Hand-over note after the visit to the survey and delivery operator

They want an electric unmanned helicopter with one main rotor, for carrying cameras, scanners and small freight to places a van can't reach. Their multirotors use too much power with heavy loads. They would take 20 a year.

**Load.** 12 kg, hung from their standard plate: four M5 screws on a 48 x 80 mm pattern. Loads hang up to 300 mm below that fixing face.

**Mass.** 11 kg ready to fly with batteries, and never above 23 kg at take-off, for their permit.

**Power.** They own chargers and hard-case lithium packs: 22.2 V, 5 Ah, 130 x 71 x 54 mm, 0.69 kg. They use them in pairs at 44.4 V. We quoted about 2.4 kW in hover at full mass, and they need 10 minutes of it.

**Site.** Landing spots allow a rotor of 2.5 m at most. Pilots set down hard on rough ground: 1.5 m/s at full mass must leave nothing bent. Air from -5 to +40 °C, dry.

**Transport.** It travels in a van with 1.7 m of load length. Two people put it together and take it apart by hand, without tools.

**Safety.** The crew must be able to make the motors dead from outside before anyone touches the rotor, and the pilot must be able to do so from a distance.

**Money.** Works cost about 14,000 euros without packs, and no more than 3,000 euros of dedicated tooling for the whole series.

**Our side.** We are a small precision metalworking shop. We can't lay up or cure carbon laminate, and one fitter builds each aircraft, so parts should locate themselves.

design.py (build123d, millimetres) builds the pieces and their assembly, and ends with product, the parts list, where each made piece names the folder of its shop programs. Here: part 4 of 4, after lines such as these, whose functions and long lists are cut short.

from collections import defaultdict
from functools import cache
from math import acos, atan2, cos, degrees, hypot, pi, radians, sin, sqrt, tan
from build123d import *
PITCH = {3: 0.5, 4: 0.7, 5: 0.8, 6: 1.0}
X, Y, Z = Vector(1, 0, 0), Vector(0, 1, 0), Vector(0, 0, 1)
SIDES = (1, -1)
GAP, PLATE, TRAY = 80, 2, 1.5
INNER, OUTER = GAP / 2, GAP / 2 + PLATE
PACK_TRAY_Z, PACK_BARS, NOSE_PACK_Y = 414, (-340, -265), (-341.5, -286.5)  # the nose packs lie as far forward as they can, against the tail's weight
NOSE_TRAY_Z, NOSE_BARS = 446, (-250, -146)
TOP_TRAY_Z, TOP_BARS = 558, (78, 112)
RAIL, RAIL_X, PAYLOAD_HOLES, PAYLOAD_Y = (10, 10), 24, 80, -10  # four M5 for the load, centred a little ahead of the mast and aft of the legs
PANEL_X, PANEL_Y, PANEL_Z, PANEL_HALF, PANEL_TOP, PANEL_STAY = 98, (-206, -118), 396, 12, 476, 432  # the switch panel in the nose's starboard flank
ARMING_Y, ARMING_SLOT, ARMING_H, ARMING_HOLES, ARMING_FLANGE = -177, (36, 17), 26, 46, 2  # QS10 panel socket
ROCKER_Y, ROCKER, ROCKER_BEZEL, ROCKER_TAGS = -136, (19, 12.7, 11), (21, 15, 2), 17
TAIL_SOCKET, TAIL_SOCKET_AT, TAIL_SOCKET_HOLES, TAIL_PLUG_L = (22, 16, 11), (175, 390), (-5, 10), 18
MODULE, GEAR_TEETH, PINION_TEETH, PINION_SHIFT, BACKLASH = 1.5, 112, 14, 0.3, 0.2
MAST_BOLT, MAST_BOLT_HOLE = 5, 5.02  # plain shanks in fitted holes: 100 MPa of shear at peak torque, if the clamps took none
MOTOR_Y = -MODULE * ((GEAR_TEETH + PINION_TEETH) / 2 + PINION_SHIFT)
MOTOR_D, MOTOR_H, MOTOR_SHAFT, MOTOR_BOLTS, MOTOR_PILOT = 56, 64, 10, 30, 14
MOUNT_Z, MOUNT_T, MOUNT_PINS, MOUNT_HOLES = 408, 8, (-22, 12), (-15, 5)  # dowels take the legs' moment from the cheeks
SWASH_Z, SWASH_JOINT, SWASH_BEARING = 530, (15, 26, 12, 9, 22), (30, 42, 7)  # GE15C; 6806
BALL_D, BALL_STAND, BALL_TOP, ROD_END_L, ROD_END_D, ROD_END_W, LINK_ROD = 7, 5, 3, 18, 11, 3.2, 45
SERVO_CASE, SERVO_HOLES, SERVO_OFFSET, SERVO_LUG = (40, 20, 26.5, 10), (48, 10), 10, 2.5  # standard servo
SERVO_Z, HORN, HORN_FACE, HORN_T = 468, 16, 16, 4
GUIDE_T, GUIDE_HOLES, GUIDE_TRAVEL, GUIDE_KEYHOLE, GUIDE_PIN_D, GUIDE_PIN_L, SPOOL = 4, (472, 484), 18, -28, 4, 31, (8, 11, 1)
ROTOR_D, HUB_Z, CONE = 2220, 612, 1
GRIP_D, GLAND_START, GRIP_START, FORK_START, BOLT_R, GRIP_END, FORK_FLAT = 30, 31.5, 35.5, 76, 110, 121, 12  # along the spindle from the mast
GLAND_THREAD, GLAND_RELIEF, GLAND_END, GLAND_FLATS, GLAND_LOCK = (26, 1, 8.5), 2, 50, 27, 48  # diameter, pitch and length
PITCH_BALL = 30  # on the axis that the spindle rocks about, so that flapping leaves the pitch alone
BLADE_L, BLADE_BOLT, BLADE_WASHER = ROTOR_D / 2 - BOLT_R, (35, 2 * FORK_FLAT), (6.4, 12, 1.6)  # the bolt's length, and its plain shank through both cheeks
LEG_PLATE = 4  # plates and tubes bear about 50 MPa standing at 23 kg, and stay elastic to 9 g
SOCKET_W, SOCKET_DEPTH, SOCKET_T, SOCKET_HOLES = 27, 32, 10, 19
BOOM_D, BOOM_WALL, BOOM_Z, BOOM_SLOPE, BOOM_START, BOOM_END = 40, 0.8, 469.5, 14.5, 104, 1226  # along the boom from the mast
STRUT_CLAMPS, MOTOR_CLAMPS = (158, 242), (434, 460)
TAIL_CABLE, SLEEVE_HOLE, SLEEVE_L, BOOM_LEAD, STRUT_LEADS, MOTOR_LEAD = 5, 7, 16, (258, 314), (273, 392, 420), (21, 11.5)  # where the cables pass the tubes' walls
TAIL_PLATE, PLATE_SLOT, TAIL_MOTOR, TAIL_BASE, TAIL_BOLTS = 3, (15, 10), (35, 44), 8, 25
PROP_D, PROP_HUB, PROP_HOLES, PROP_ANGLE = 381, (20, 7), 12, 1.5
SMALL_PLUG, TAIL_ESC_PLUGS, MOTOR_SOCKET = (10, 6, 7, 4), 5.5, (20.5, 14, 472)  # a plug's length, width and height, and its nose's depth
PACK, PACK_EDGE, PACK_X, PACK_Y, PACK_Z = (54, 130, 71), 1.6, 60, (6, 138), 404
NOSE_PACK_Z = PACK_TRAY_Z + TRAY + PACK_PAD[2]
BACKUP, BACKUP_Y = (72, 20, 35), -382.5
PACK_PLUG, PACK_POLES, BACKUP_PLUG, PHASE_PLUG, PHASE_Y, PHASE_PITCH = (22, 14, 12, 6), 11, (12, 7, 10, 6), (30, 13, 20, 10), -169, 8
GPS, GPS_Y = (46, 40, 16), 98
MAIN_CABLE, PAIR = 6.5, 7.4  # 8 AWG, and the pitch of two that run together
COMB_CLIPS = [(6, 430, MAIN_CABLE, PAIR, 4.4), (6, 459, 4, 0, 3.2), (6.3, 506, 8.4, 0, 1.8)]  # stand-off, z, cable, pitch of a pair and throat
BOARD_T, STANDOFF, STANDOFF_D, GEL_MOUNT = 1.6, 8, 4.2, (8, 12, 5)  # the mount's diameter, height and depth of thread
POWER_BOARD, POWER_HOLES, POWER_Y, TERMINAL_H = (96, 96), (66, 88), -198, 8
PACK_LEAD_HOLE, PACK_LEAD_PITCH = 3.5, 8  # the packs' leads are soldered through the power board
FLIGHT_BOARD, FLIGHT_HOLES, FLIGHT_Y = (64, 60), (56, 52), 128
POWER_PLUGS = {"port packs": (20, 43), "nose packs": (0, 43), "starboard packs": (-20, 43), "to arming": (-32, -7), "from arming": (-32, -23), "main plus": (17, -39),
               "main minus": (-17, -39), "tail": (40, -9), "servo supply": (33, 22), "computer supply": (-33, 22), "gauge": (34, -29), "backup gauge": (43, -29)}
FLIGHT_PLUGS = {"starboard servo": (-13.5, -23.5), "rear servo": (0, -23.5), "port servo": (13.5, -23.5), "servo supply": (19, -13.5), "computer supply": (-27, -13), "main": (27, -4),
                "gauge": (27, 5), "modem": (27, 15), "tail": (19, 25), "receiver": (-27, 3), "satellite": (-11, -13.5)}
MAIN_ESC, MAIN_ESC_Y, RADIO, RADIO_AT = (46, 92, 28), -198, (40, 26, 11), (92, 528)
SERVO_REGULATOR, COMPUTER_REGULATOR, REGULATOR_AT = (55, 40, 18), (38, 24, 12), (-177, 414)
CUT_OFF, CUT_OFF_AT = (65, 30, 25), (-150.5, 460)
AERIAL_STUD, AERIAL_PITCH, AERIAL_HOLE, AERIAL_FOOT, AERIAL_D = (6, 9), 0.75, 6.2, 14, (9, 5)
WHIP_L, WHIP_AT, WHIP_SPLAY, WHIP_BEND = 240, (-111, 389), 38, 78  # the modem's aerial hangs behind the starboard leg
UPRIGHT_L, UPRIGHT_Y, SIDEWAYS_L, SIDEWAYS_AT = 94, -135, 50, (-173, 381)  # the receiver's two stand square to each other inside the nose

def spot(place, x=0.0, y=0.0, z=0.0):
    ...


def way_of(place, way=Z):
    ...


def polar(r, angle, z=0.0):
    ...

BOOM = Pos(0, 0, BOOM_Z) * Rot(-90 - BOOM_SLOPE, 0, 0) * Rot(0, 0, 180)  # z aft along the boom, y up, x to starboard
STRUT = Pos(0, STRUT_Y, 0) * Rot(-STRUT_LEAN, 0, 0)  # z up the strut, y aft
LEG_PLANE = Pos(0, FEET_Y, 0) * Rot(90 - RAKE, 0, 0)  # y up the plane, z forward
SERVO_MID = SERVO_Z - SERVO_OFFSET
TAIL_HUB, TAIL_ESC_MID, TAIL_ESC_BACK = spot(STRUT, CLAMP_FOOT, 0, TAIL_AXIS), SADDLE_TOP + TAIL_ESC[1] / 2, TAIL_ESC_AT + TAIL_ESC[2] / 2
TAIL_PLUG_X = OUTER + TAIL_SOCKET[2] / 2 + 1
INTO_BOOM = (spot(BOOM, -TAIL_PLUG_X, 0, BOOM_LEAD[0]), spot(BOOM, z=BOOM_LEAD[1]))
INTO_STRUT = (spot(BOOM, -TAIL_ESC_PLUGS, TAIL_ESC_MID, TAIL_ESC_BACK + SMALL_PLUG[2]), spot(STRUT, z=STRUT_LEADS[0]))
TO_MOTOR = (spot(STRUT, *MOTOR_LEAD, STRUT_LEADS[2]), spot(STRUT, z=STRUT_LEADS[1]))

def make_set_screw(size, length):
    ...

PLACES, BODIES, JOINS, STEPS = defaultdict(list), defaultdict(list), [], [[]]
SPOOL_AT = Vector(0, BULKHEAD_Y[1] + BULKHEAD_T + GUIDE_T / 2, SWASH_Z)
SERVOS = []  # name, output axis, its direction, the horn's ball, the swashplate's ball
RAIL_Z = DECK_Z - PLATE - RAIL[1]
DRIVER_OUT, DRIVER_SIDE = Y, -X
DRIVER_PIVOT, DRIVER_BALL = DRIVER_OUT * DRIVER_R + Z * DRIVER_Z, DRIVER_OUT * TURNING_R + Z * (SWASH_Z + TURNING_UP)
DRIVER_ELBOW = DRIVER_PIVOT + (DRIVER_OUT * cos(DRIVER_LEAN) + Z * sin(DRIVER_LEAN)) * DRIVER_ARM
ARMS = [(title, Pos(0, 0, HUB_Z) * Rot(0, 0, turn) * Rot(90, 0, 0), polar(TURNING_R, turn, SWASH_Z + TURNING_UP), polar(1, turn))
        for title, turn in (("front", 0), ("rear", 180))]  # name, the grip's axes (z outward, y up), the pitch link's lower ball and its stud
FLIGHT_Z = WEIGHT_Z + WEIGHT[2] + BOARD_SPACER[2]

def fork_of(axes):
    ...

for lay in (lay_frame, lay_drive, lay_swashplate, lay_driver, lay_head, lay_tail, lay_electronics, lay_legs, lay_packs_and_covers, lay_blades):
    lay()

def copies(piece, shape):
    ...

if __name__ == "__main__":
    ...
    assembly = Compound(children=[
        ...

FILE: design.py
        *copies("Set screw M4x5", make_set_screw(4, 5)),  # Set screw M4x5
    ])

    BLUE, CARBON, BLACK, STEEL = "#1c168c anodised aluminium", "#3c3c3e paint", "#222224 anodised aluminium", "steel"
    TUBE, CANOPY = "#4c4c50 paint", "#054ab8 paint"
    MADE = {  # name: material, finish
        "Side plate": ("aluminium 7075-T6", CARBON),
        "Bottom plate": ("aluminium 7075-T6", "#1e1e20 paint"),
        "Nose tray": ("aluminium 6061-T6", CARBON),
        "Rear tray": ("aluminium 6061-T6", CARBON),
        "Top tray": ("aluminium 6061-T6", "#1e1e20 paint"),
        "Pack tray": ("aluminium 6061-T6", CARBON),
        "Board weight": ("stainless steel 304", STEEL),
        "Switch panel": ("aluminium 6061-T6", CARBON),
        "Cable comb": ("PA12", "black plastic"),
        "Cross bar": ("aluminium 6061-T6", BLUE),
        "Payload bar": ("aluminium 6061-T6", BLUE),
        "Payload rail": ("aluminium 7075-T6", BLACK),
        "Bearing block": ("aluminium 6061-T6", BLUE),
        "Motor mount": ("aluminium 6061-T6", BLUE),
        "Servo bulkhead": ("aluminium 6061-T6", BLUE),
        "Swash guide": ("acetal (POM)", "black plastic"),
        "Guide spool": ("phosphor bronze", "bronze"),
        "Nose post": ("aluminium 6061-T6", BLUE),
        "Hood post": ("aluminium 6061-T6", BLUE),
        "Panel post": ("aluminium 6061-T6", BLUE),
        "Pack stud": ("aluminium 6061-T6", BLUE),
        "Pack carrier": ("aluminium 5052-H32", BLACK),
        "Main gear": ("acetal (POM)", "black plastic"),
        "Gear hub": ("aluminium 7075-T6", BLUE),
        "Clutch sleeve": ("alloy steel 42CrMo4", "blackened steel"),
        "Mast": ("alloy steel 42CrMo4", STEEL),
        "Mast collar": ("aluminium 7075-T6", BLUE),
        "Pinion": ("alloy steel 42CrMo4", "blackened steel"),
        "Fixed ring": ("aluminium 7075-T6", BLUE),
        "Turning ring": ("aluminium 7075-T6", BLUE),
        "Guide pin": ("alloy steel 42CrMo4", "blackened steel"),
        "Driver hub": ("aluminium 7075-T6", BLUE),
        "Driver arm": ("aluminium 7075-T6", BLUE),
        "Driver knuckle": ("aluminium 7075-T6", BLUE),
        "Pivot bush": ("phosphor bronze", "bronze"),
        "Hub": ("aluminium 7075-T6", BLUE),
        "Spindle": ("alloy steel 42CrMo4", STEEL),
        "Grip": ("aluminium 7075-T6", BLUE),
        "Grip gland": ("aluminium 7075-T6", BLUE),
        "Pitch arm": ("aluminium 7075-T6", BLUE),
        "Grip spacer": ("stainless steel 303", STEEL),
        "Grip shim": ("stainless steel 303", STEEL),
        "Spindle washer": ("alloy steel 42CrMo4", "blackened steel"),
        "Leg plate": ("aluminium 7075-T6", "#2c2c2a paint"),
        "Leg cheek": ("aluminium 7075-T6", BLACK),
        "Leg socket": ("aluminium 6061-T6", BLUE),
        "Keyed socket": ("aluminium 6061-T6", BLUE),
        "Leg": ("aluminium 7075-T6", TUBE),
        "Strut": ("aluminium 7075-T6", TUBE),
        "Boom": ("aluminium 7075-T6", "#20201e paint"),
        "Boom doubler": ("aluminium 7075-T6", "aluminium"),
        "Boom cap": ("PA12", "black plastic"),
        "Boom key": ("aluminium 7075-T6", BLUE),
        "Foot collar": ("aluminium 6061-T6", BLUE),
        "Front foot": ("PA12", "#a4a4a2 plastic"),
        "Tail foot": ("PA12", "#a4a6b0 plastic"),
        "Boom clamp": ("aluminium 6061-T6", BLUE),
        "Lock clamp": ("aluminium 6061-T6", BLUE),
        "Clamp plate": ("aluminium 6061-T6", BLACK),
        "Boom collar": ("aluminium 6061-T6", BLUE),
        "Strut clamp": ("aluminium 6061-T6", BLUE),
        "Tail bracket": ("aluminium 7075-T6", BLUE),
        "Tail motor plate": ("aluminium 6061-T6", BLUE),
        "Controller saddle": ("PA12", "#30302a plastic"),
        "Canopy nose": ("PA12", CANOPY),
        "Canopy hood": ("PA12", CANOPY),
        "Power board": ("FR4", "green"),
        "Flight board": ("FR4", "green"),
    }

    def female(size, start, end):
        return {"male": False, "d": size, "pitch": PITCH[size], "from": list(start), "to": list(end)}

    def male(size, start, end):
        return {**female(size, start, end), "male": True}

    def unit(name, grams, finish="black plastic", **more):
        return {"bought": name, "grams": grams, "finish": finish, **more}

    MAIN_MOTOR = "brushless outrunner motor 56 x 64, 250 rpm/V, 44 V 3500 W"
    TAIL_DRIVE = "brushless outrunner motor 35 x 44, 190 rpm/V, 44 V 600 W"
    SERVO = "digital servo 40 x 20, metal gears, 7.4 V, 6.5 A and 4 N m at stall"
    STRAP, THRUST_BEARING = "hook-and-loop strap with buckle, 20 x", "thrust ball bearing 51100 10 x 24 x 9"
    BOUGHT = {  # the screws are ordered pre-coated with medium thread lock (DIN 267-27); the thumb screws have a nylon patch
        **{piece: {"bought": f"{standard} {piece.split()[-1]} with pre-applied thread lock", "finish": "blackened steel"} for piece in PLACES
           for kind, standard in (("Screw", "ISO7380"), ("Cap screw", "ISO4762"), ("Set screw", "ISO4026")) if piece.startswith(kind + " M")},
        **{piece: {"bought": f"ISO10511 {piece.split()[-1]}", "finish": "blackened steel"} for piece in PLACES if piece.startswith("Nut M")},
        **{piece: {"bought": f"ISO2338 {piece.split()[-1]}", "finish": STEEL} for piece in PLACES if piece.startswith("Dowel")},
        "Thumb screw M3x12": unit("knurled thumb screw DIN 653 M3 x 12", 3, "#55585c metal", material="steel", threads=[male(3, (0, 0, 0), (0, 0, -12))]),
        "Thumb screw M4x16": unit("knurled thumb screw DIN 464 M4 x 16", 9, "blackened steel", material="steel", threads=[male(4, (0, 0, 0), (0, 0, -16))]),
        "Thumb screw M4x35": unit("knurled thumb screw DIN 464 M4 x 35", 11, "blackened steel", material="steel", threads=[male(4, (0, 0, 0), (0, 0, -35))]),
        "Blade": unit("carbon rotor blade 1000 x 68, root 14 with a 6 mm bush, from a balanced pair", 350, "#3c3c3e plastic"),
        "Blade bolt": unit("blade bolt M6 x 35, class 12.9, with a plain shank", 9, "blackened steel", material="steel", threads=[male(6, (0, 0, -BLADE_BOLT[1]), (0, 0, -BLADE_BOLT[0]))]),
        "Blade washer": {"bought": "ISO7089 M6", "finish": "blackened steel"},
        "Sleeve key": unit("parallel key DIN 6885 A 8 x 5 x 14", 4, STEEL, material="steel"),
        "Hub key": unit("parallel key DIN 6885 A 6 x 4 x 14", 2.4, STEEL, material="steel"),
        **{f"Mast bolt M5x{length}": unit(f"mast bolt M5 x {length}, class 12.9, with a plain shank of {shank}", length / 5, "blackened steel", material="steel",
                                          threads=[male(MAST_BOLT, (0, 0, -shank), (0, 0, -length))]) for length, shank in ((30, 18), (35, 26))},
        **{piece: unit(name, grams, "blackened steel", material="spring steel", flexible=True) for piece, name, grams in (
            ("Circlip", "circlip DIN 471 25 x 1.2", 1.9), ("Outer snap ring", "snap ring SB42 for a bore", 3.2), ("Inner snap ring", "snap ring SW30 for a shaft", 2.2),
            ("Joint snap ring", "snap ring SB26 for a bore", 1.2))},
        "Pack pad": unit("self-adhesive non-slip pad 20 x 50 x 3", 2, "black rubber", material="rubber CR"),
        "Pack strap": unit(f"{STRAP} 330", 5, "#202020 fabric", material="fabric"),
        "Nose strap": unit(f"{STRAP} 500", 7, "#202020 fabric", material="fabric"),
        "Backup strap": unit(f"{STRAP} 150", 2, "#202020 fabric", material="fabric"),
        "Controller strap": unit(f"{STRAP} 200", 3, "#202020 fabric", material="fabric"),
        "Cable tie": unit("cable tie 2.5 x 100", 0.1, material="PA6", flexible=True),
        "Gel mount": unit("silicone gel vibration mount 8 x 12, M3 both ends, 0.8 N/mm", 1.5, "grey rubber", material="silicone",
                          threads=[female(3, (0, 0, 0), (0, 0, GEL_MOUNT[2])), female(3, (0, 0, GEL_MOUNT[1]), (0, 0, GEL_MOUNT[1] - GEL_MOUNT[2]))]),
        "Board spacer": unit("nylon spacer 3.2 x 6 x 4", 0.1, "white plastic", material="PA6"),
        "Cable sleeve": unit("rubber cable sleeve 5 x 7 x 16", 0.4, "black rubber", material="rubber CR"),
        "Jam nut": {"bought": "ISO4032 M3", "finish": STEEL},
        "Aerial nut": {"bought": f"ISO4035 M{AERIAL_STUD[0]}x{AERIAL_PITCH}", "finish": "brass"},
        "Standoff": {"bought": f"STANDOFF M3x{STANDOFF}"},
        "Link rod": {"bought": f"ROD M3x{LINK_ROD}"},
        "Driver rod": {"bought": "ROD M3x12"},
        **{f"{kind} {part} ring": {"bought": name} for kind, name in (("Mast bearing", "BEARING 6902"), ("Grip bearing", "BEARING 6800")) for part in ("inner", "outer")},
        "Swash bearing inner ring": unit("ball bearing 6806-2RS 30 x 42 x 7", 9, STEEL, material="steel"),
        "Swash bearing outer ring": unit("ball bearing 6806-2RS 30 x 42 x 7", 16, STEEL, material="steel"),
        "Thrust race and cage": unit(THRUST_BEARING, 12, STEEL, material="steel"),
        "Thrust race": unit(THRUST_BEARING, 7, STEEL, material="steel"),
        "Swash joint ball": unit("spherical plain bearing GE15C 15 x 26 x 12", 15, STEEL, material="steel"),
        "Swash joint race": unit("spherical plain bearing GE15C 15 x 26 x 12", 11, STEEL, material="steel"),
        "Clutch": unit("one-way ball bearing CSK25PP 25 x 52 x 15, 85 N m", 150, STEEL, material="steel"),
        "Rod end": unit("rod end M3 with bolted 7 mm ball", 0.7, material="PA6-GF30", threads=[female(3, (ROD_END_L, 0, 0), (7.5, 0, 0))]),
        "Rod end ball": unit("rod end M3 with bolted 7 mm ball", 1.3, STEEL, material="steel"),
        "Damper": unit("rotor head damper 10 x 18 x 12, polyurethane 95 Shore A", 2.5, "black rubber", material="TPU"),  # 3.8 MPa at rated torque
        "Grommet": unit("rubber grommet 3 x 6 x 15", 0.5, "black rubber", material="rubber EPDM"),
        "Servo case": unit(SERVO, 70),
        "Servo output": unit(SERVO, 2, STEEL, material="steel", threads=[female(3, (0, 0, HORN_FACE - 1), (0, 0, HORN_FACE - 8))]),
        "Servo horn": unit("servo horn, 25-tooth spline, 16 mm", 2, BLUE, material="aluminium 7075-T6", threads=[female(3, (HORN, 0, HORN_FACE), (HORN, 0, HORN_FACE - HORN_T))]),
        "Main stator": unit(MAIN_MOTOR, 390, BLACK, threads=[female(4, p := polar(MOTOR_BOLTS / 2, 45 + 90 * k), p + Z * 9) for k in range(4)]),
        "Main can": unit(MAIN_MOTOR, 250, BLACK),
        "Tail stator": unit(TAIL_DRIVE, 95, "#8c8e88 anodised aluminium", threads=[female(3, p := polar(TAIL_BOLTS / 2, 45 + 90 * k), p + Z * TAIL_BASE) for k in range(4)]),
        "Tail can": unit(TAIL_DRIVE, 60, "#8c8e88 anodised aluminium", threads=[female(3, p := Vector(0, s * PROP_HOLES / 2, TAIL_MOTOR[1]), p - Z * 6) for s in SIDES]),
        "Propeller": unit("carbon propeller 15 x 5 inch", 24, "#343434 plastic"),
        "Pack": unit("lithium polymer pack 6S 22.2 V 5 Ah 25C in a hard case with a keyed socket, protection and thermistor", 691, "#b9b7b2 plastic"),
        "Backup pack": unit("lithium polymer receiver pack 2S 7.4 V 1.8 Ah 25C with a keyed socket, protection and thermistor", 100, "#b9b7b2 plastic"),
        "Main controller": unit("brushless speed controller 14S 60 V 130 A with governor and telemetry", 190, BLACK),
        "Tail controller": unit("brushless speed controller 14S 60 V 40 A with 470 uF input capacitor", 33, "#30302a plastic"),
        "Servo regulator": unit("switching regulator 80 V to 7.4 V 25 A with input for a backup pack, and a fail-on switch in both inputs, its control pin behind a diode", 74),
        "Computer regulator": unit("switching regulator 60 V to 5 V 3 A with a fail-on switch in its input, its control pin behind a diode", 28),
        "Receiver": unit("radio receiver 2.4 GHz with two aerial sockets, a serial output and a switch channel, 5 V 0.5 W", 14),
        "Data modem": unit("data modem 868 MHz 5 V 2 W", 18),
        "Satellite receiver": unit("satellite receiver with compass 5 V 0.5 W", 33, "#3a3a38 plastic"),
        **{piece: unit(name, grams, "black rubber", material="TPU", threads=[{**male(AERIAL_STUD[0], (0, 0, 0), (0, 0, -AERIAL_STUD[1])), "pitch": AERIAL_PITCH}]) for piece, name, grams in (
            ("Modem aerial", "angled dipole aerial 868 MHz with stud and coaxial lead", 20), ("Upright aerial", "dipole aerial 2.4 GHz, long, with stud and coaxial lead", 9),
            ("Sideways aerial", "dipole aerial 2.4 GHz, short, with stud and coaxial lead", 7))},
        "Motor cut-off": unit("solid-state battery cut-off 70 V 100 A, 200 A peak, with soft start and an isolated radio input", 75, BLACK),
        "Rocker switch": {"bought": "SWITCH rocker", "finish": "black plastic"},
        "Arming socket": unit("QS10 panel socket 180 A", 34),
        "Arming plug": unit("QS10-S anti-spark arming plug 180 A", 38),
        "Tail socket": unit("latching socket 60 V 30 A, two power and two signal contacts", 5),
        "Tail plug": unit("latching plug 60 V 30 A, two power and two signal contacts", 4),
        "Pack plug": unit("keyed right-angle pack plug 60 V 90 A, two shrouded contacts", 8),
        "Backup plug": unit("keyed plug 30 A, two shrouded contacts", 1.5),
        "Phase plug": unit("keyed motor plug 60 V 150 A, three 6 mm contacts", 16),
        "Motor plug": unit("keyed motor plug 60 V 30 A, three 2 mm contacts", 1.2),
        "Supply plug": unit("keyed plug 60 V 30 A, two power and two signal contacts", 1.2),
    }

    def gland_thread(is_male, start, end):
        return {"threads": [{"male": is_male, "d": GLAND_THREAD[0], "pitch": GLAND_THREAD[1], "from": [0, 0, start], "to": [0, 0, end]}]}

    PLANNED = {"Grip": gland_thread(False, 0, GLAND_THREAD[2] + 1),
               "Grip gland": gland_thread(True, GRIP_START - GLAND_START + GLAND_RELIEF, GRIP_START - GLAND_START + GLAND_THREAD[2])}

    def hinge(name, on, moves, point, axis, **more):
        return {"name": name, "type": "hinge", "on": on, "moves": moves, "at": list(point), "axis": list(axis), **more}

    def ball(name, on, moves, point, axis, span):
        return {"name": name, "type": "ball", "on": on, "moves": moves, "at": list(point), "axis": list(axis), "range": span}

    def rod_end_joint(name, on, moves, point, axis, swing):
        """It swings about its bolt, and rocks until its eye meets the ball's neck."""
        return ball(name, on, moves, point, axis, {"tilt": [-swing, swing], "lean": [-20, 20], "turn": [-20, 20]})

    def ball_loop(a, b, point):
        return {"type": "ball", "between": [a, b], "at": list(point), "axis": list(Z)}

    joints = [
        hinge("main rotor", "frame", "rotor", (0, 0, HUB_Z), -Z, after={servo[0]: 0 for servo in SERVOS}),  # the servos hold the swashplate while it turns
        hinge("main motor", "frame", "main motor", (0, MOTOR_Y, MOUNT_Z), -Z),
        hinge("tail rotor", "frame", "tail rotor", TAIL_HUB, X),
        {"name": "collective", "type": "slide", "on": "rotor", "moves": "swash ball", "at": [0, 0, SWASH_Z], "axis": list(Z), "range": [-10, 10]},  # the ball can also turn on the mast
        ball("cyclic", "swash ball", "turning ring", (0, 0, SWASH_Z), Z, [-12, 12]),
        hinge("swash bearing", "turning ring", "fixed ring", (0, 0, SWASH_Z), Z),
        {"name": "guide", "type": "turn-slide", "on": "frame", "moves": "guide spool", "at": list(SPOOL_AT), "axis": list(Z), "about": list(Y),
         "range": {"slide": [-GUIDE_TRAVEL, GUIDE_TRAVEL], "turn": [-15, 15]}}]
    loops = [{"type": "slot", "between": ["fixed ring", "guide spool"], "at": list(SPOOL_AT), "axis": list(X), "along": list(Y)}]  # the pin can rock both ways in the spool
    for title, axis, out, low, top in SERVOS:
        joints += [hinge(title, "frame", title, axis, (low - axis - out * (low - axis).dot(out)).cross(Z).normalized(), range=[-45, 45]),
                   rod_end_joint(f"{title} link", title, f"{title} link", low, (top - low).normalized(), 50)]
        loops.append(ball_loop(f"{title} link", "fixed ring", top))
    joints += [hinge("driver arm", "rotor", "driver arm", DRIVER_PIVOT, DRIVER_SIDE, range=[-45, 45]),
               hinge("driver link", "driver arm", "driver link", DRIVER_ELBOW, DRIVER_SIDE, range=[-50, 50])]
    loops.append(ball_loop("driver link", "turning ring", DRIVER_BALL))
    for k, (title, axes, low, _) in enumerate(ARMS, 1):
        top = spot(axes, PITCH_BALL)
        joints += [hinge(f"{title} pitch", "rotor", f"{title} grip", axes.position, -way_of(axes), range=[-21, 21]),
                   rod_end_joint(f"{title} pitch link", f"{title} grip", f"{title} pitch link", top, (low - top).normalized(), 30),
                   hinge(f"{title} lag", f"{title} grip", f"{title} blade", fork_of(axes).position, way_of(fork_of(axes), Y), range=[-116, 65], holds_by=[f"Grip-{k}", f"Blade-{k}"])]
        loops.append(ball_loop(f"{title} pitch link", "turning ring", low))

    def cable(d, colour, *corners):
        """A cable along straight runs, with bends of a little over three diameters."""
        points = [Vector(c) for c in corners]
        ways = [(b - a).normalized() for a, b in zip(points, points[1:])]
        through = [(points[0], ways[0])]
        for p, u, v in zip(points[1:], ways, ways[1:]):
            cut = 3.3 * d * tan(radians(u.get_angle(v)) / 2)
            through += [(p - u * cut, u), (p + v * cut, v)] if cut > 0.5 else [(p, v)]
        return {"d": d, "finish": f"{colour} rubber", "through": [["frame", list(p), list(way)] for p, way in [*through, (points[-1], ways[-1])]]}

    POWER_TOP, FLIGHT_TOP = NOSE_TRAY_Z + STANDOFF + BOARD_T, FLIGHT_Z + BOARD_T
    LUG_Z = POWER_TOP + TERMINAL_H + MAIN_CABLE / 2

    def on_power(name):
        return POWER_PLUGS[name][0], POWER_Y + POWER_PLUGS[name][1]

    def power_plug(name, over, pin=0.0):
        """The last two corners of a lead that comes down on a plug or a solder joint of the power board."""
        x, y = on_power(name)
        return (x + pin, y, over), (x + pin, y, POWER_TOP + (1.5 if "packs" in name else 5.5 if "gauge" in name else 10))

    def flight_plug(name, over=531):
        x, y = FLIGHT_PLUGS[name]
        return (x, FLIGHT_Y + y, over), (x, FLIGHT_Y + y, FLIGHT_TOP + (8.5 if "servo" in name else 4.5))

    def in_lane(side, lane, y):
        """A point of one of the thin leads in the combs' top clip."""
        return side * (OUTER + 4 + 3.2 * (lane // 2)), y, COMB_CLIPS[2][1] - 1.6 + 3 * (lane % 2)

    def aft_to(name, side, lane):
        """Through the combs on a side plate, in through its window, and down on the flight board."""
        y, plug = 84 + 4 * lane, flight_plug(name, 537 - 3 * lane)
        return in_lane(side, lane, -42), in_lane(side, lane, y), (side * 32, *in_lane(side, lane, y)[1:]), (plug[0][0], y + 2, plug[0][2]), *plug

    # Supply rails
    # - 44.4 V (50.4 full), 55 A in hover at 23 kg and 121 A peak: three strings of two 6S packs (port, starboard, nose), each behind a 60 A fuse on the
    #   power board. The leads (10 AWG) are soldered into it, and end in one keyed, shrouded plug for each pack. Every fuse breaks 2.5 kA or more; the packs can give 1.7.
    # - 44.4 V armed: out through the cut-off and the 180 A arming plug in the starboard flank, and back. Either parts both speed controllers from the packs: the plug
    #   on the ground, the cut-off by the pilot's stop switch on a receiver channel of its own, past the processor. It stays as it is when the link is lost; the processor then lands the aircraft and stops both motors.
    #   125 A fuse, main controller (130 A), phase plug and main motor (103 A peak); 20 A fuse, tail plug, tail controller (40 A), motor plugs and tail motor (18 A peak).
    # - 7.4 V, 25 A: 7 A fuse and servo regulator, or the backup pack if that supply fails, through a latching plug with two 10 A pins a pole to the flight board's
    #   servo rail and the three servos (6.5 A each at stall).
    # - 5 V, 3 A: 1 A fuse and computer regulator to the flight board and the data modem. Processor, receiver and satellite receiver are fed from this rail
    #   and from the servos', so that the aircraft can be steered down without its flight packs.
    # - On and off: the rocker's front tag has a lead to each regulator's control pin, and its rear tag one to the servo regulator's minus. Closed, it opens
    #   the input switches of both, the backup pack's too. A broken lead leaves them on, and a diode in each pin keeps a dead regulator from stopping the other.
    # - Signals: the receiver gives all the pilot's channels to the processor on one serial line. The processor mixes and steadies them, or flies by itself,
    #   and pulses the three servos and both speed controllers, which stop without pulses. The main controller reports speed and current; the gauge plug,
    #   the voltages of the flight packs and of the backup pack. Coaxial leads run from the receiver to its two aerials, and from the modem to its one.
    # Leads that run together to one plug are drawn as one cable
    POLE, PACK_POLE = PACK_LEAD_PITCH / 2, PACK_POLES / 2
    PLUG_X, PLUG_Z, NOSE_PLUG_Z = PACK_X + (PACK[0] - PACK_PLUG[1]) / 2, PACK_Z + PACK[2] + 7, NOSE_PACK_Z + PACK[2] + 7
    NOSE_PLUG_Y = [y + s * PACK_PLUG[1] / 2 for y, s in zip(NOSE_PACK_Y, SIDES)]
    LEAD_Z, ALLEY, SERVO_TOP = PLUG_Z + 9, OUTER + COMB_CLIPS[0][0], SERVO_MID + SERVO_CASE[0] / 2
    LOW_Z, MID_Z, ESC_Z = COMB_CLIPS[0][1], COMB_CLIPS[1][1], LUG_Z - 43
    SOCKET_Y, SOCKET_Z = TAIL_SOCKET_AT
    cables = []
    for s, side, main, supply, case, radio in ((1, "port", "main plus", "servo supply", SERVO_REGULATOR, "modem"), (-1, "starboard", "main minus", "computer supply", COMPUTER_REGULATOR, "receiver")):
        poles, main_y, supply_y = ("red", "black")[::s], on_power(main)[1], on_power(supply)[1]
        first, second, third, last = (y + k * PACK_POLE for y in PACK_Y for k in (-1, 1))
        cables += [
            cable(4.5, poles[0], (s * PLUG_X, last, PLUG_Z), (s * 62, last, LEAD_Z), (s * 62, -105, LEAD_Z), *power_plug(f"{side} packs", LEAD_Z, -s * POLE)),
            cable(4.5, poles[1], (s * PLUG_X, first, PLUG_Z), (s * 64, first, PLUG_Z), (s * 69, -106, LEAD_Z), *power_plug(f"{side} packs", LEAD_Z, s * POLE)),
            cable(4.5, "black", (s * PLUG_X, second, PLUG_Z), (s * 65, second, PLUG_Z), (s * 65, third, PLUG_Z), (s * PLUG_X, third, PLUG_Z)),
            cable(MAIN_CABLE, poles[0], (*on_power(main), LUG_Z), (s * 62, main_y, LUG_Z), (s * 62, main_y, ESC_Z), (s * MAIN_ESC[0] / 2, main_y, ESC_Z)),
            cable(3, "black", (s * 51, supply_y, REGULATOR_AT[1] + case[1] / 2), (s * 56, supply_y, 480), *power_plug(supply, 480)),
            cable(2, "black", (s * HORN, -60, SERVO_TOP), (s * HORN, -60, 499), (*in_lane(s, 0, -60)[:2], 499), *aft_to(f"{side} servo", s, 0)),
            cable(2, "black", (s * 47.5, RADIO_AT[0] + RADIO[0] / 2, 528), (s * 47.5, FLIGHT_Y + FLIGHT_PLUGS[radio][1], 528), *flight_plug(radio, 528))]
    for s, colour, y, x in zip(SIDES, ("red", "black"), NOSE_PLUG_Y, (42, 36)):
        cables.append(cable(4.5, colour, (PACK_POLE, y, NOSE_PLUG_Z), (PACK_POLE, y + s * 15, NOSE_PLUG_Z), (x, y + s * 15, NOSE_PLUG_Z), (x, -250, NOSE_PLUG_Z),
                            (s * POLE, -205, NOSE_PLUG_Z), *power_plug("nose packs", NOSE_PLUG_Z, s * POLE)))
    PHASE_Z, PHASE_LOOP = NOSE_TRAY_Z - MAIN_ESC[2] - PHASE_PLUG[2], 378
    cables += [cable(4.5, "black", (x, PHASE_Y, PHASE_Z), (x, PHASE_Y, PHASE_LOOP), (x, PHASE_Y + 30, PHASE_LOOP), (x, PHASE_Y + 30, 421.5), (x, MOTOR_Y - sqrt((MOTOR_D / 2) ** 2 - x * x), 421.5))
               for x in (-PHASE_PITCH, 0, PHASE_PITCH)]
    ARMING_X, ARMING_TOP, ROCKER_X = ARMING_H - PANEL_X - 8, PANEL_Z + ARMING_SLOT[1] / 2, ROCKER_TAGS - PANEL_X - PLATE
    (OUT_X, OUT_Y), (BACK_X, BACK_Y) = on_power("to arming"), on_power("from arming")
    WHIP_END, RADIO_FOOT = -SOCKET_DEPTH / 2 - LEG_PLATE + AERIAL_STUD[1], RADIO_AT[1] - RADIO[1] / 2
    cables += [
        cable(MAIN_CABLE, "red", (OUT_X, OUT_Y, LUG_Z), (ARMING_X, OUT_Y, LUG_Z), (ARMING_X, CUT_OFF_AT[0] - CUT_OFF[0] / 2, LUG_Z)),
        cable(MAIN_CABLE, "red", (ARMING_X, ARMING_Y + 9, CUT_OFF_AT[1] - CUT_OFF[1] / 2), (ARMING_X, ARMING_Y + 9, ARMING_TOP)),
        cable(MAIN_CABLE, "red", (ARMING_X, ARMING_Y - 9, ARMING_TOP), (ARMING_X, ARMING_Y - 9, ARMING_TOP + 10), (ARMING_X, BACK_Y, LUG_Z), (BACK_X, BACK_Y, LUG_Z)),
        cable(2, "black", (ARMING_X, CUT_OFF_AT[0] + CUT_OFF[0] / 2, MID_Z), (ARMING_X, -108, MID_Z), (-ALLEY, -72, MID_Z), (-ALLEY, 61, MID_Z), (-53, 61, 500), (-53, 61, RADIO_AT[1]),
              (-ALLEY, RADIO_AT[0] - RADIO[0] / 2, RADIO_AT[1])),
        cable(2, "black", (ROCKER_X, ROCKER_Y - 3.5, PANEL_Z), (-58, ROCKER_Y - 3.5, PANEL_Z), (-51, ROCKER_Y - 3.5, 420), (-51, REGULATOR_AT[0] + COMPUTER_REGULATOR[0] / 2, 420)),
        cable(2, "black", (ROCKER_X, ROCKER_Y + 3.5, PANEL_Z), (-55, -134.5, 400), (52, -134.5, 400), (52, REGULATOR_AT[0] + SERVO_REGULATOR[0] / 2, 400)),
        cable(2, "black", (ROCKER_X, ROCKER_Y - 3.5, PANEL_Z - 2), (-55, -134.5, 397), (52, -134.5, 397), (52, REGULATOR_AT[0] + SERVO_REGULATOR[0] / 2, 397)),
        cable(2, "black", (0, UPRIGHT_Y, NOSE_TRAY_Z + TRAY - AERIAL_STUD[1]), (0, UPRIGHT_Y, 429), (-46, UPRIGHT_Y - 2, 429), in_lane(-1, 1, UPRIGHT_Y - 2), in_lane(-1, 1, 76), (*in_lane(-1, 1, 76)[:2], RADIO_FOOT)),
        cable(2, "black", (OUTER - AERIAL_STUD[1], *SIDEWAYS_AT), (20, *SIDEWAYS_AT), (12, -180, 381), (-25, -180, 381), (-25, -143.5, 408), (-53, -143.5, 408), (-53, -143.5, in_lane(-1, 3, 0)[2]),
              in_lane(-1, 3, -110), in_lane(-1, 3, 76), (*in_lane(-1, 3, 76)[:2], RADIO_FOOT)),
        cable(3, "black", (47.5, 106, RADIO_FOOT), (47.5, 106, 478), (47.5, 89, 452), (-ALLEY, 89, 452), (-ALLEY, 68, LOW_Z), (-ALLEY, -70, LOW_Z), (-92, -76, 392),
              spot(LEG_PLANE, *WHIP_AT, WHIP_END + 12), spot(LEG_PLANE, *WHIP_AT, WHIP_END)),
        cable(4.5, "black", (-PACK_POLE, NOSE_PLUG_Y[0], NOSE_PLUG_Z), (-PACK_POLE - 7, sum(NOSE_PLUG_Y) / 2, NOSE_PLUG_Z + 6), (-PACK_POLE, NOSE_PLUG_Y[1], NOSE_PLUG_Z)),
        cable(3, "black", (BACKUP[0] / 2 + BACKUP_PLUG[2], BACKUP_Y, 436), (71, BACKUP_Y, 436), (71, -330, 436), (71, -265, 402), (52, -225, 402), (52, REGULATOR_AT[0] - SERVO_REGULATOR[0] / 2, 402)),
        cable(2, "black", (57, -200, REGULATOR_AT[1] + SERVO_REGULATOR[1] / 2), (58, on_power("backup gauge")[1], 472), *power_plug("backup gauge", 472)),
        cable(4, "black", (ALLEY + 4, REGULATOR_AT[0] + SERVO_REGULATOR[0] / 2, 428), (ALLEY + 4, -138, 428), (ALLEY, -100, MID_Z), (ALLEY, 65, MID_Z), (33, 83, MID_Z + 4), (33, 71, 542), *flight_plug("servo supply", 542)),
        cable(2, "black", (-51, -164, REGULATOR_AT[1] + COMPUTER_REGULATOR[1] / 2), (-51, -164, 470), in_lane(-1, 2, -164), *aft_to("computer supply", -1, 2)),
        cable(2, "black", (MAIN_ESC[0] / 2, -229.5, 428), (53, -229.5, 428), (53, -231, 480), in_lane(1, 2, -231), *aft_to("main", 1, 2)),
        cable(2, "black", *power_plug("gauge", in_lane(1, 1, 0)[2])[::-1], (34, *in_lane(1, 1, -150)[1:]), in_lane(1, 1, -110), *aft_to("gauge", 1, 1)),
        cable(2, "black", (HORN, 79, SERVO_TOP), (HORN, 79, 498), (0, 82, 506), (0, 82, 531), *flight_plug("rear servo")),
        cable(2, "black", (-8, GPS_Y - 3, TOP_TRAY_Z + TRAY), (-8, GPS_Y - 3, 543), *flight_plug("satellite", 538)),

        cable(TAIL_CABLE, "black", *power_plug("tail", 484)[::-1], (76, on_power("tail")[1], 484), (76, -120, 450), (ALLEY, -68, LOW_Z), (ALLEY, 116, LOW_Z),
              (TAIL_PLUG_X, 152, SOCKET_Z), (TAIL_PLUG_X, SOCKET_Y, SOCKET_Z)),
        cable(2, "black", *flight_plug("tail", 524)[::-1], (47, FLIGHT_Y + FLIGHT_PLUGS["tail"][1], 524), (47, 154, 430), (47, SOCKET_Y + 5, 412), (47, SOCKET_Y + 5, SOCKET_Z + TAIL_SOCKET[1] / 2)),
        cable(TAIL_CABLE, "black", (TAIL_PLUG_X - 1, SOCKET_Y + TAIL_SOCKET[0] + TAIL_PLUG_L, SOCKET_Z), (TAIL_PLUG_X - 1, 228, SOCKET_Z), *INTO_BOOM,
              *[spot(BOOM, TAIL_ESC_PLUGS, y, s) for y, s in ((-6.5, 400), (-6.5, BOOM_END + 9), (TAIL_ESC_MID, BOOM_END + 9), (TAIL_ESC_MID, TAIL_ESC_BACK + SMALL_PLUG[2]))]),
        cable(TAIL_CABLE, "black", *INTO_STRUT, *TO_MOTOR[::-1], spot(STRUT, *MOTOR_LEAD, MOTOR_CLAMPS[1] - 8), spot(STRUT, *MOTOR_SOCKET[:2], MOTOR_SOCKET[2] - SMALL_PLUG[2]))]  # three leads of 18 AWG

    product = {
        "name": "Helipse HE-220E unmanned helicopter",
        "yearly": 20,
        "pieces": {**{name: {"folder": name.lower().replace(" ", "_"), "material": material, "finish": finish, **PLANNED.get(name, {})} for name, (material, finish) in MADE.items()}, **BOUGHT},
        "bodies": BODIES,
        "joins": JOINS,
        "joints": joints,
        "loops": loops,
        "couples": [{"follows": "main motor", "drive": "main rotor", "ratio": -GEAR_TEETH / PINION_TEETH, "between": ["Pinion-1", "Main gear-1"]}],  # the clutch lets the rotor run ahead
        "drives": [
            {"joint": "main rotor", "by": ["Main stator-1", "Main can-1"], "rated": 22, "peak": 30, "speed": 6600},  # 0.0382 N m/A at 76 and 103 A, geared 8 to 1, less 3%
            {"joint": "tail rotor", "by": ["Tail stator-1", "Tail can-1"], "rated": 0.6, "peak": 0.9, "speed": 45000},  # 0.05 N m/A at 12 and 18 A
            *[{"joint": servo[0], "by": [f"Servo case-{k}", f"Servo output-{k}"], "rated": 1.5, "peak": 4, "speed": 600} for k, servo in enumerate(SERVOS, 1)]],
        "tools": [{"on": "Payload rail-1", "at": [0, PAYLOAD_Y, RAIL_Z], "payload_kg": 12}],
        "carries": [{"on": ["Payload rail-1", "Payload rail-2"], "newtons": 118}],
        "balances": True,
        "cables": cables,
        "order": STEPS[0],
        "show": [
            {"move": {"main rotor": 180, "tail rotor": 1080}, "seconds": 1.2},
            {"move": {"main rotor": 540, "tail rotor": 3240, "port servo": -25, "starboard servo": -25, "rear servo": -25}, "seconds": 1.2, "steady": True},
            {"move": {"main rotor": 900, "tail rotor": 5400, "port servo": -24, "starboard servo": -24, "rear servo": 2}, "seconds": 1.2, "steady": True},
            {"move": {"main rotor": 1260, "tail rotor": 7560, "port servo": 16, "starboard servo": -26, "rear servo": -5}, "seconds": 1.2, "steady": True},
            {"move": {"main rotor": 1440, "tail rotor": 8640, "port servo": 0, "starboard servo": 0, "rear servo": 0}, "seconds": 1.2}],
        "spec": {"grams": 11000, "volts": 44.4, "watts": 2400},
    }
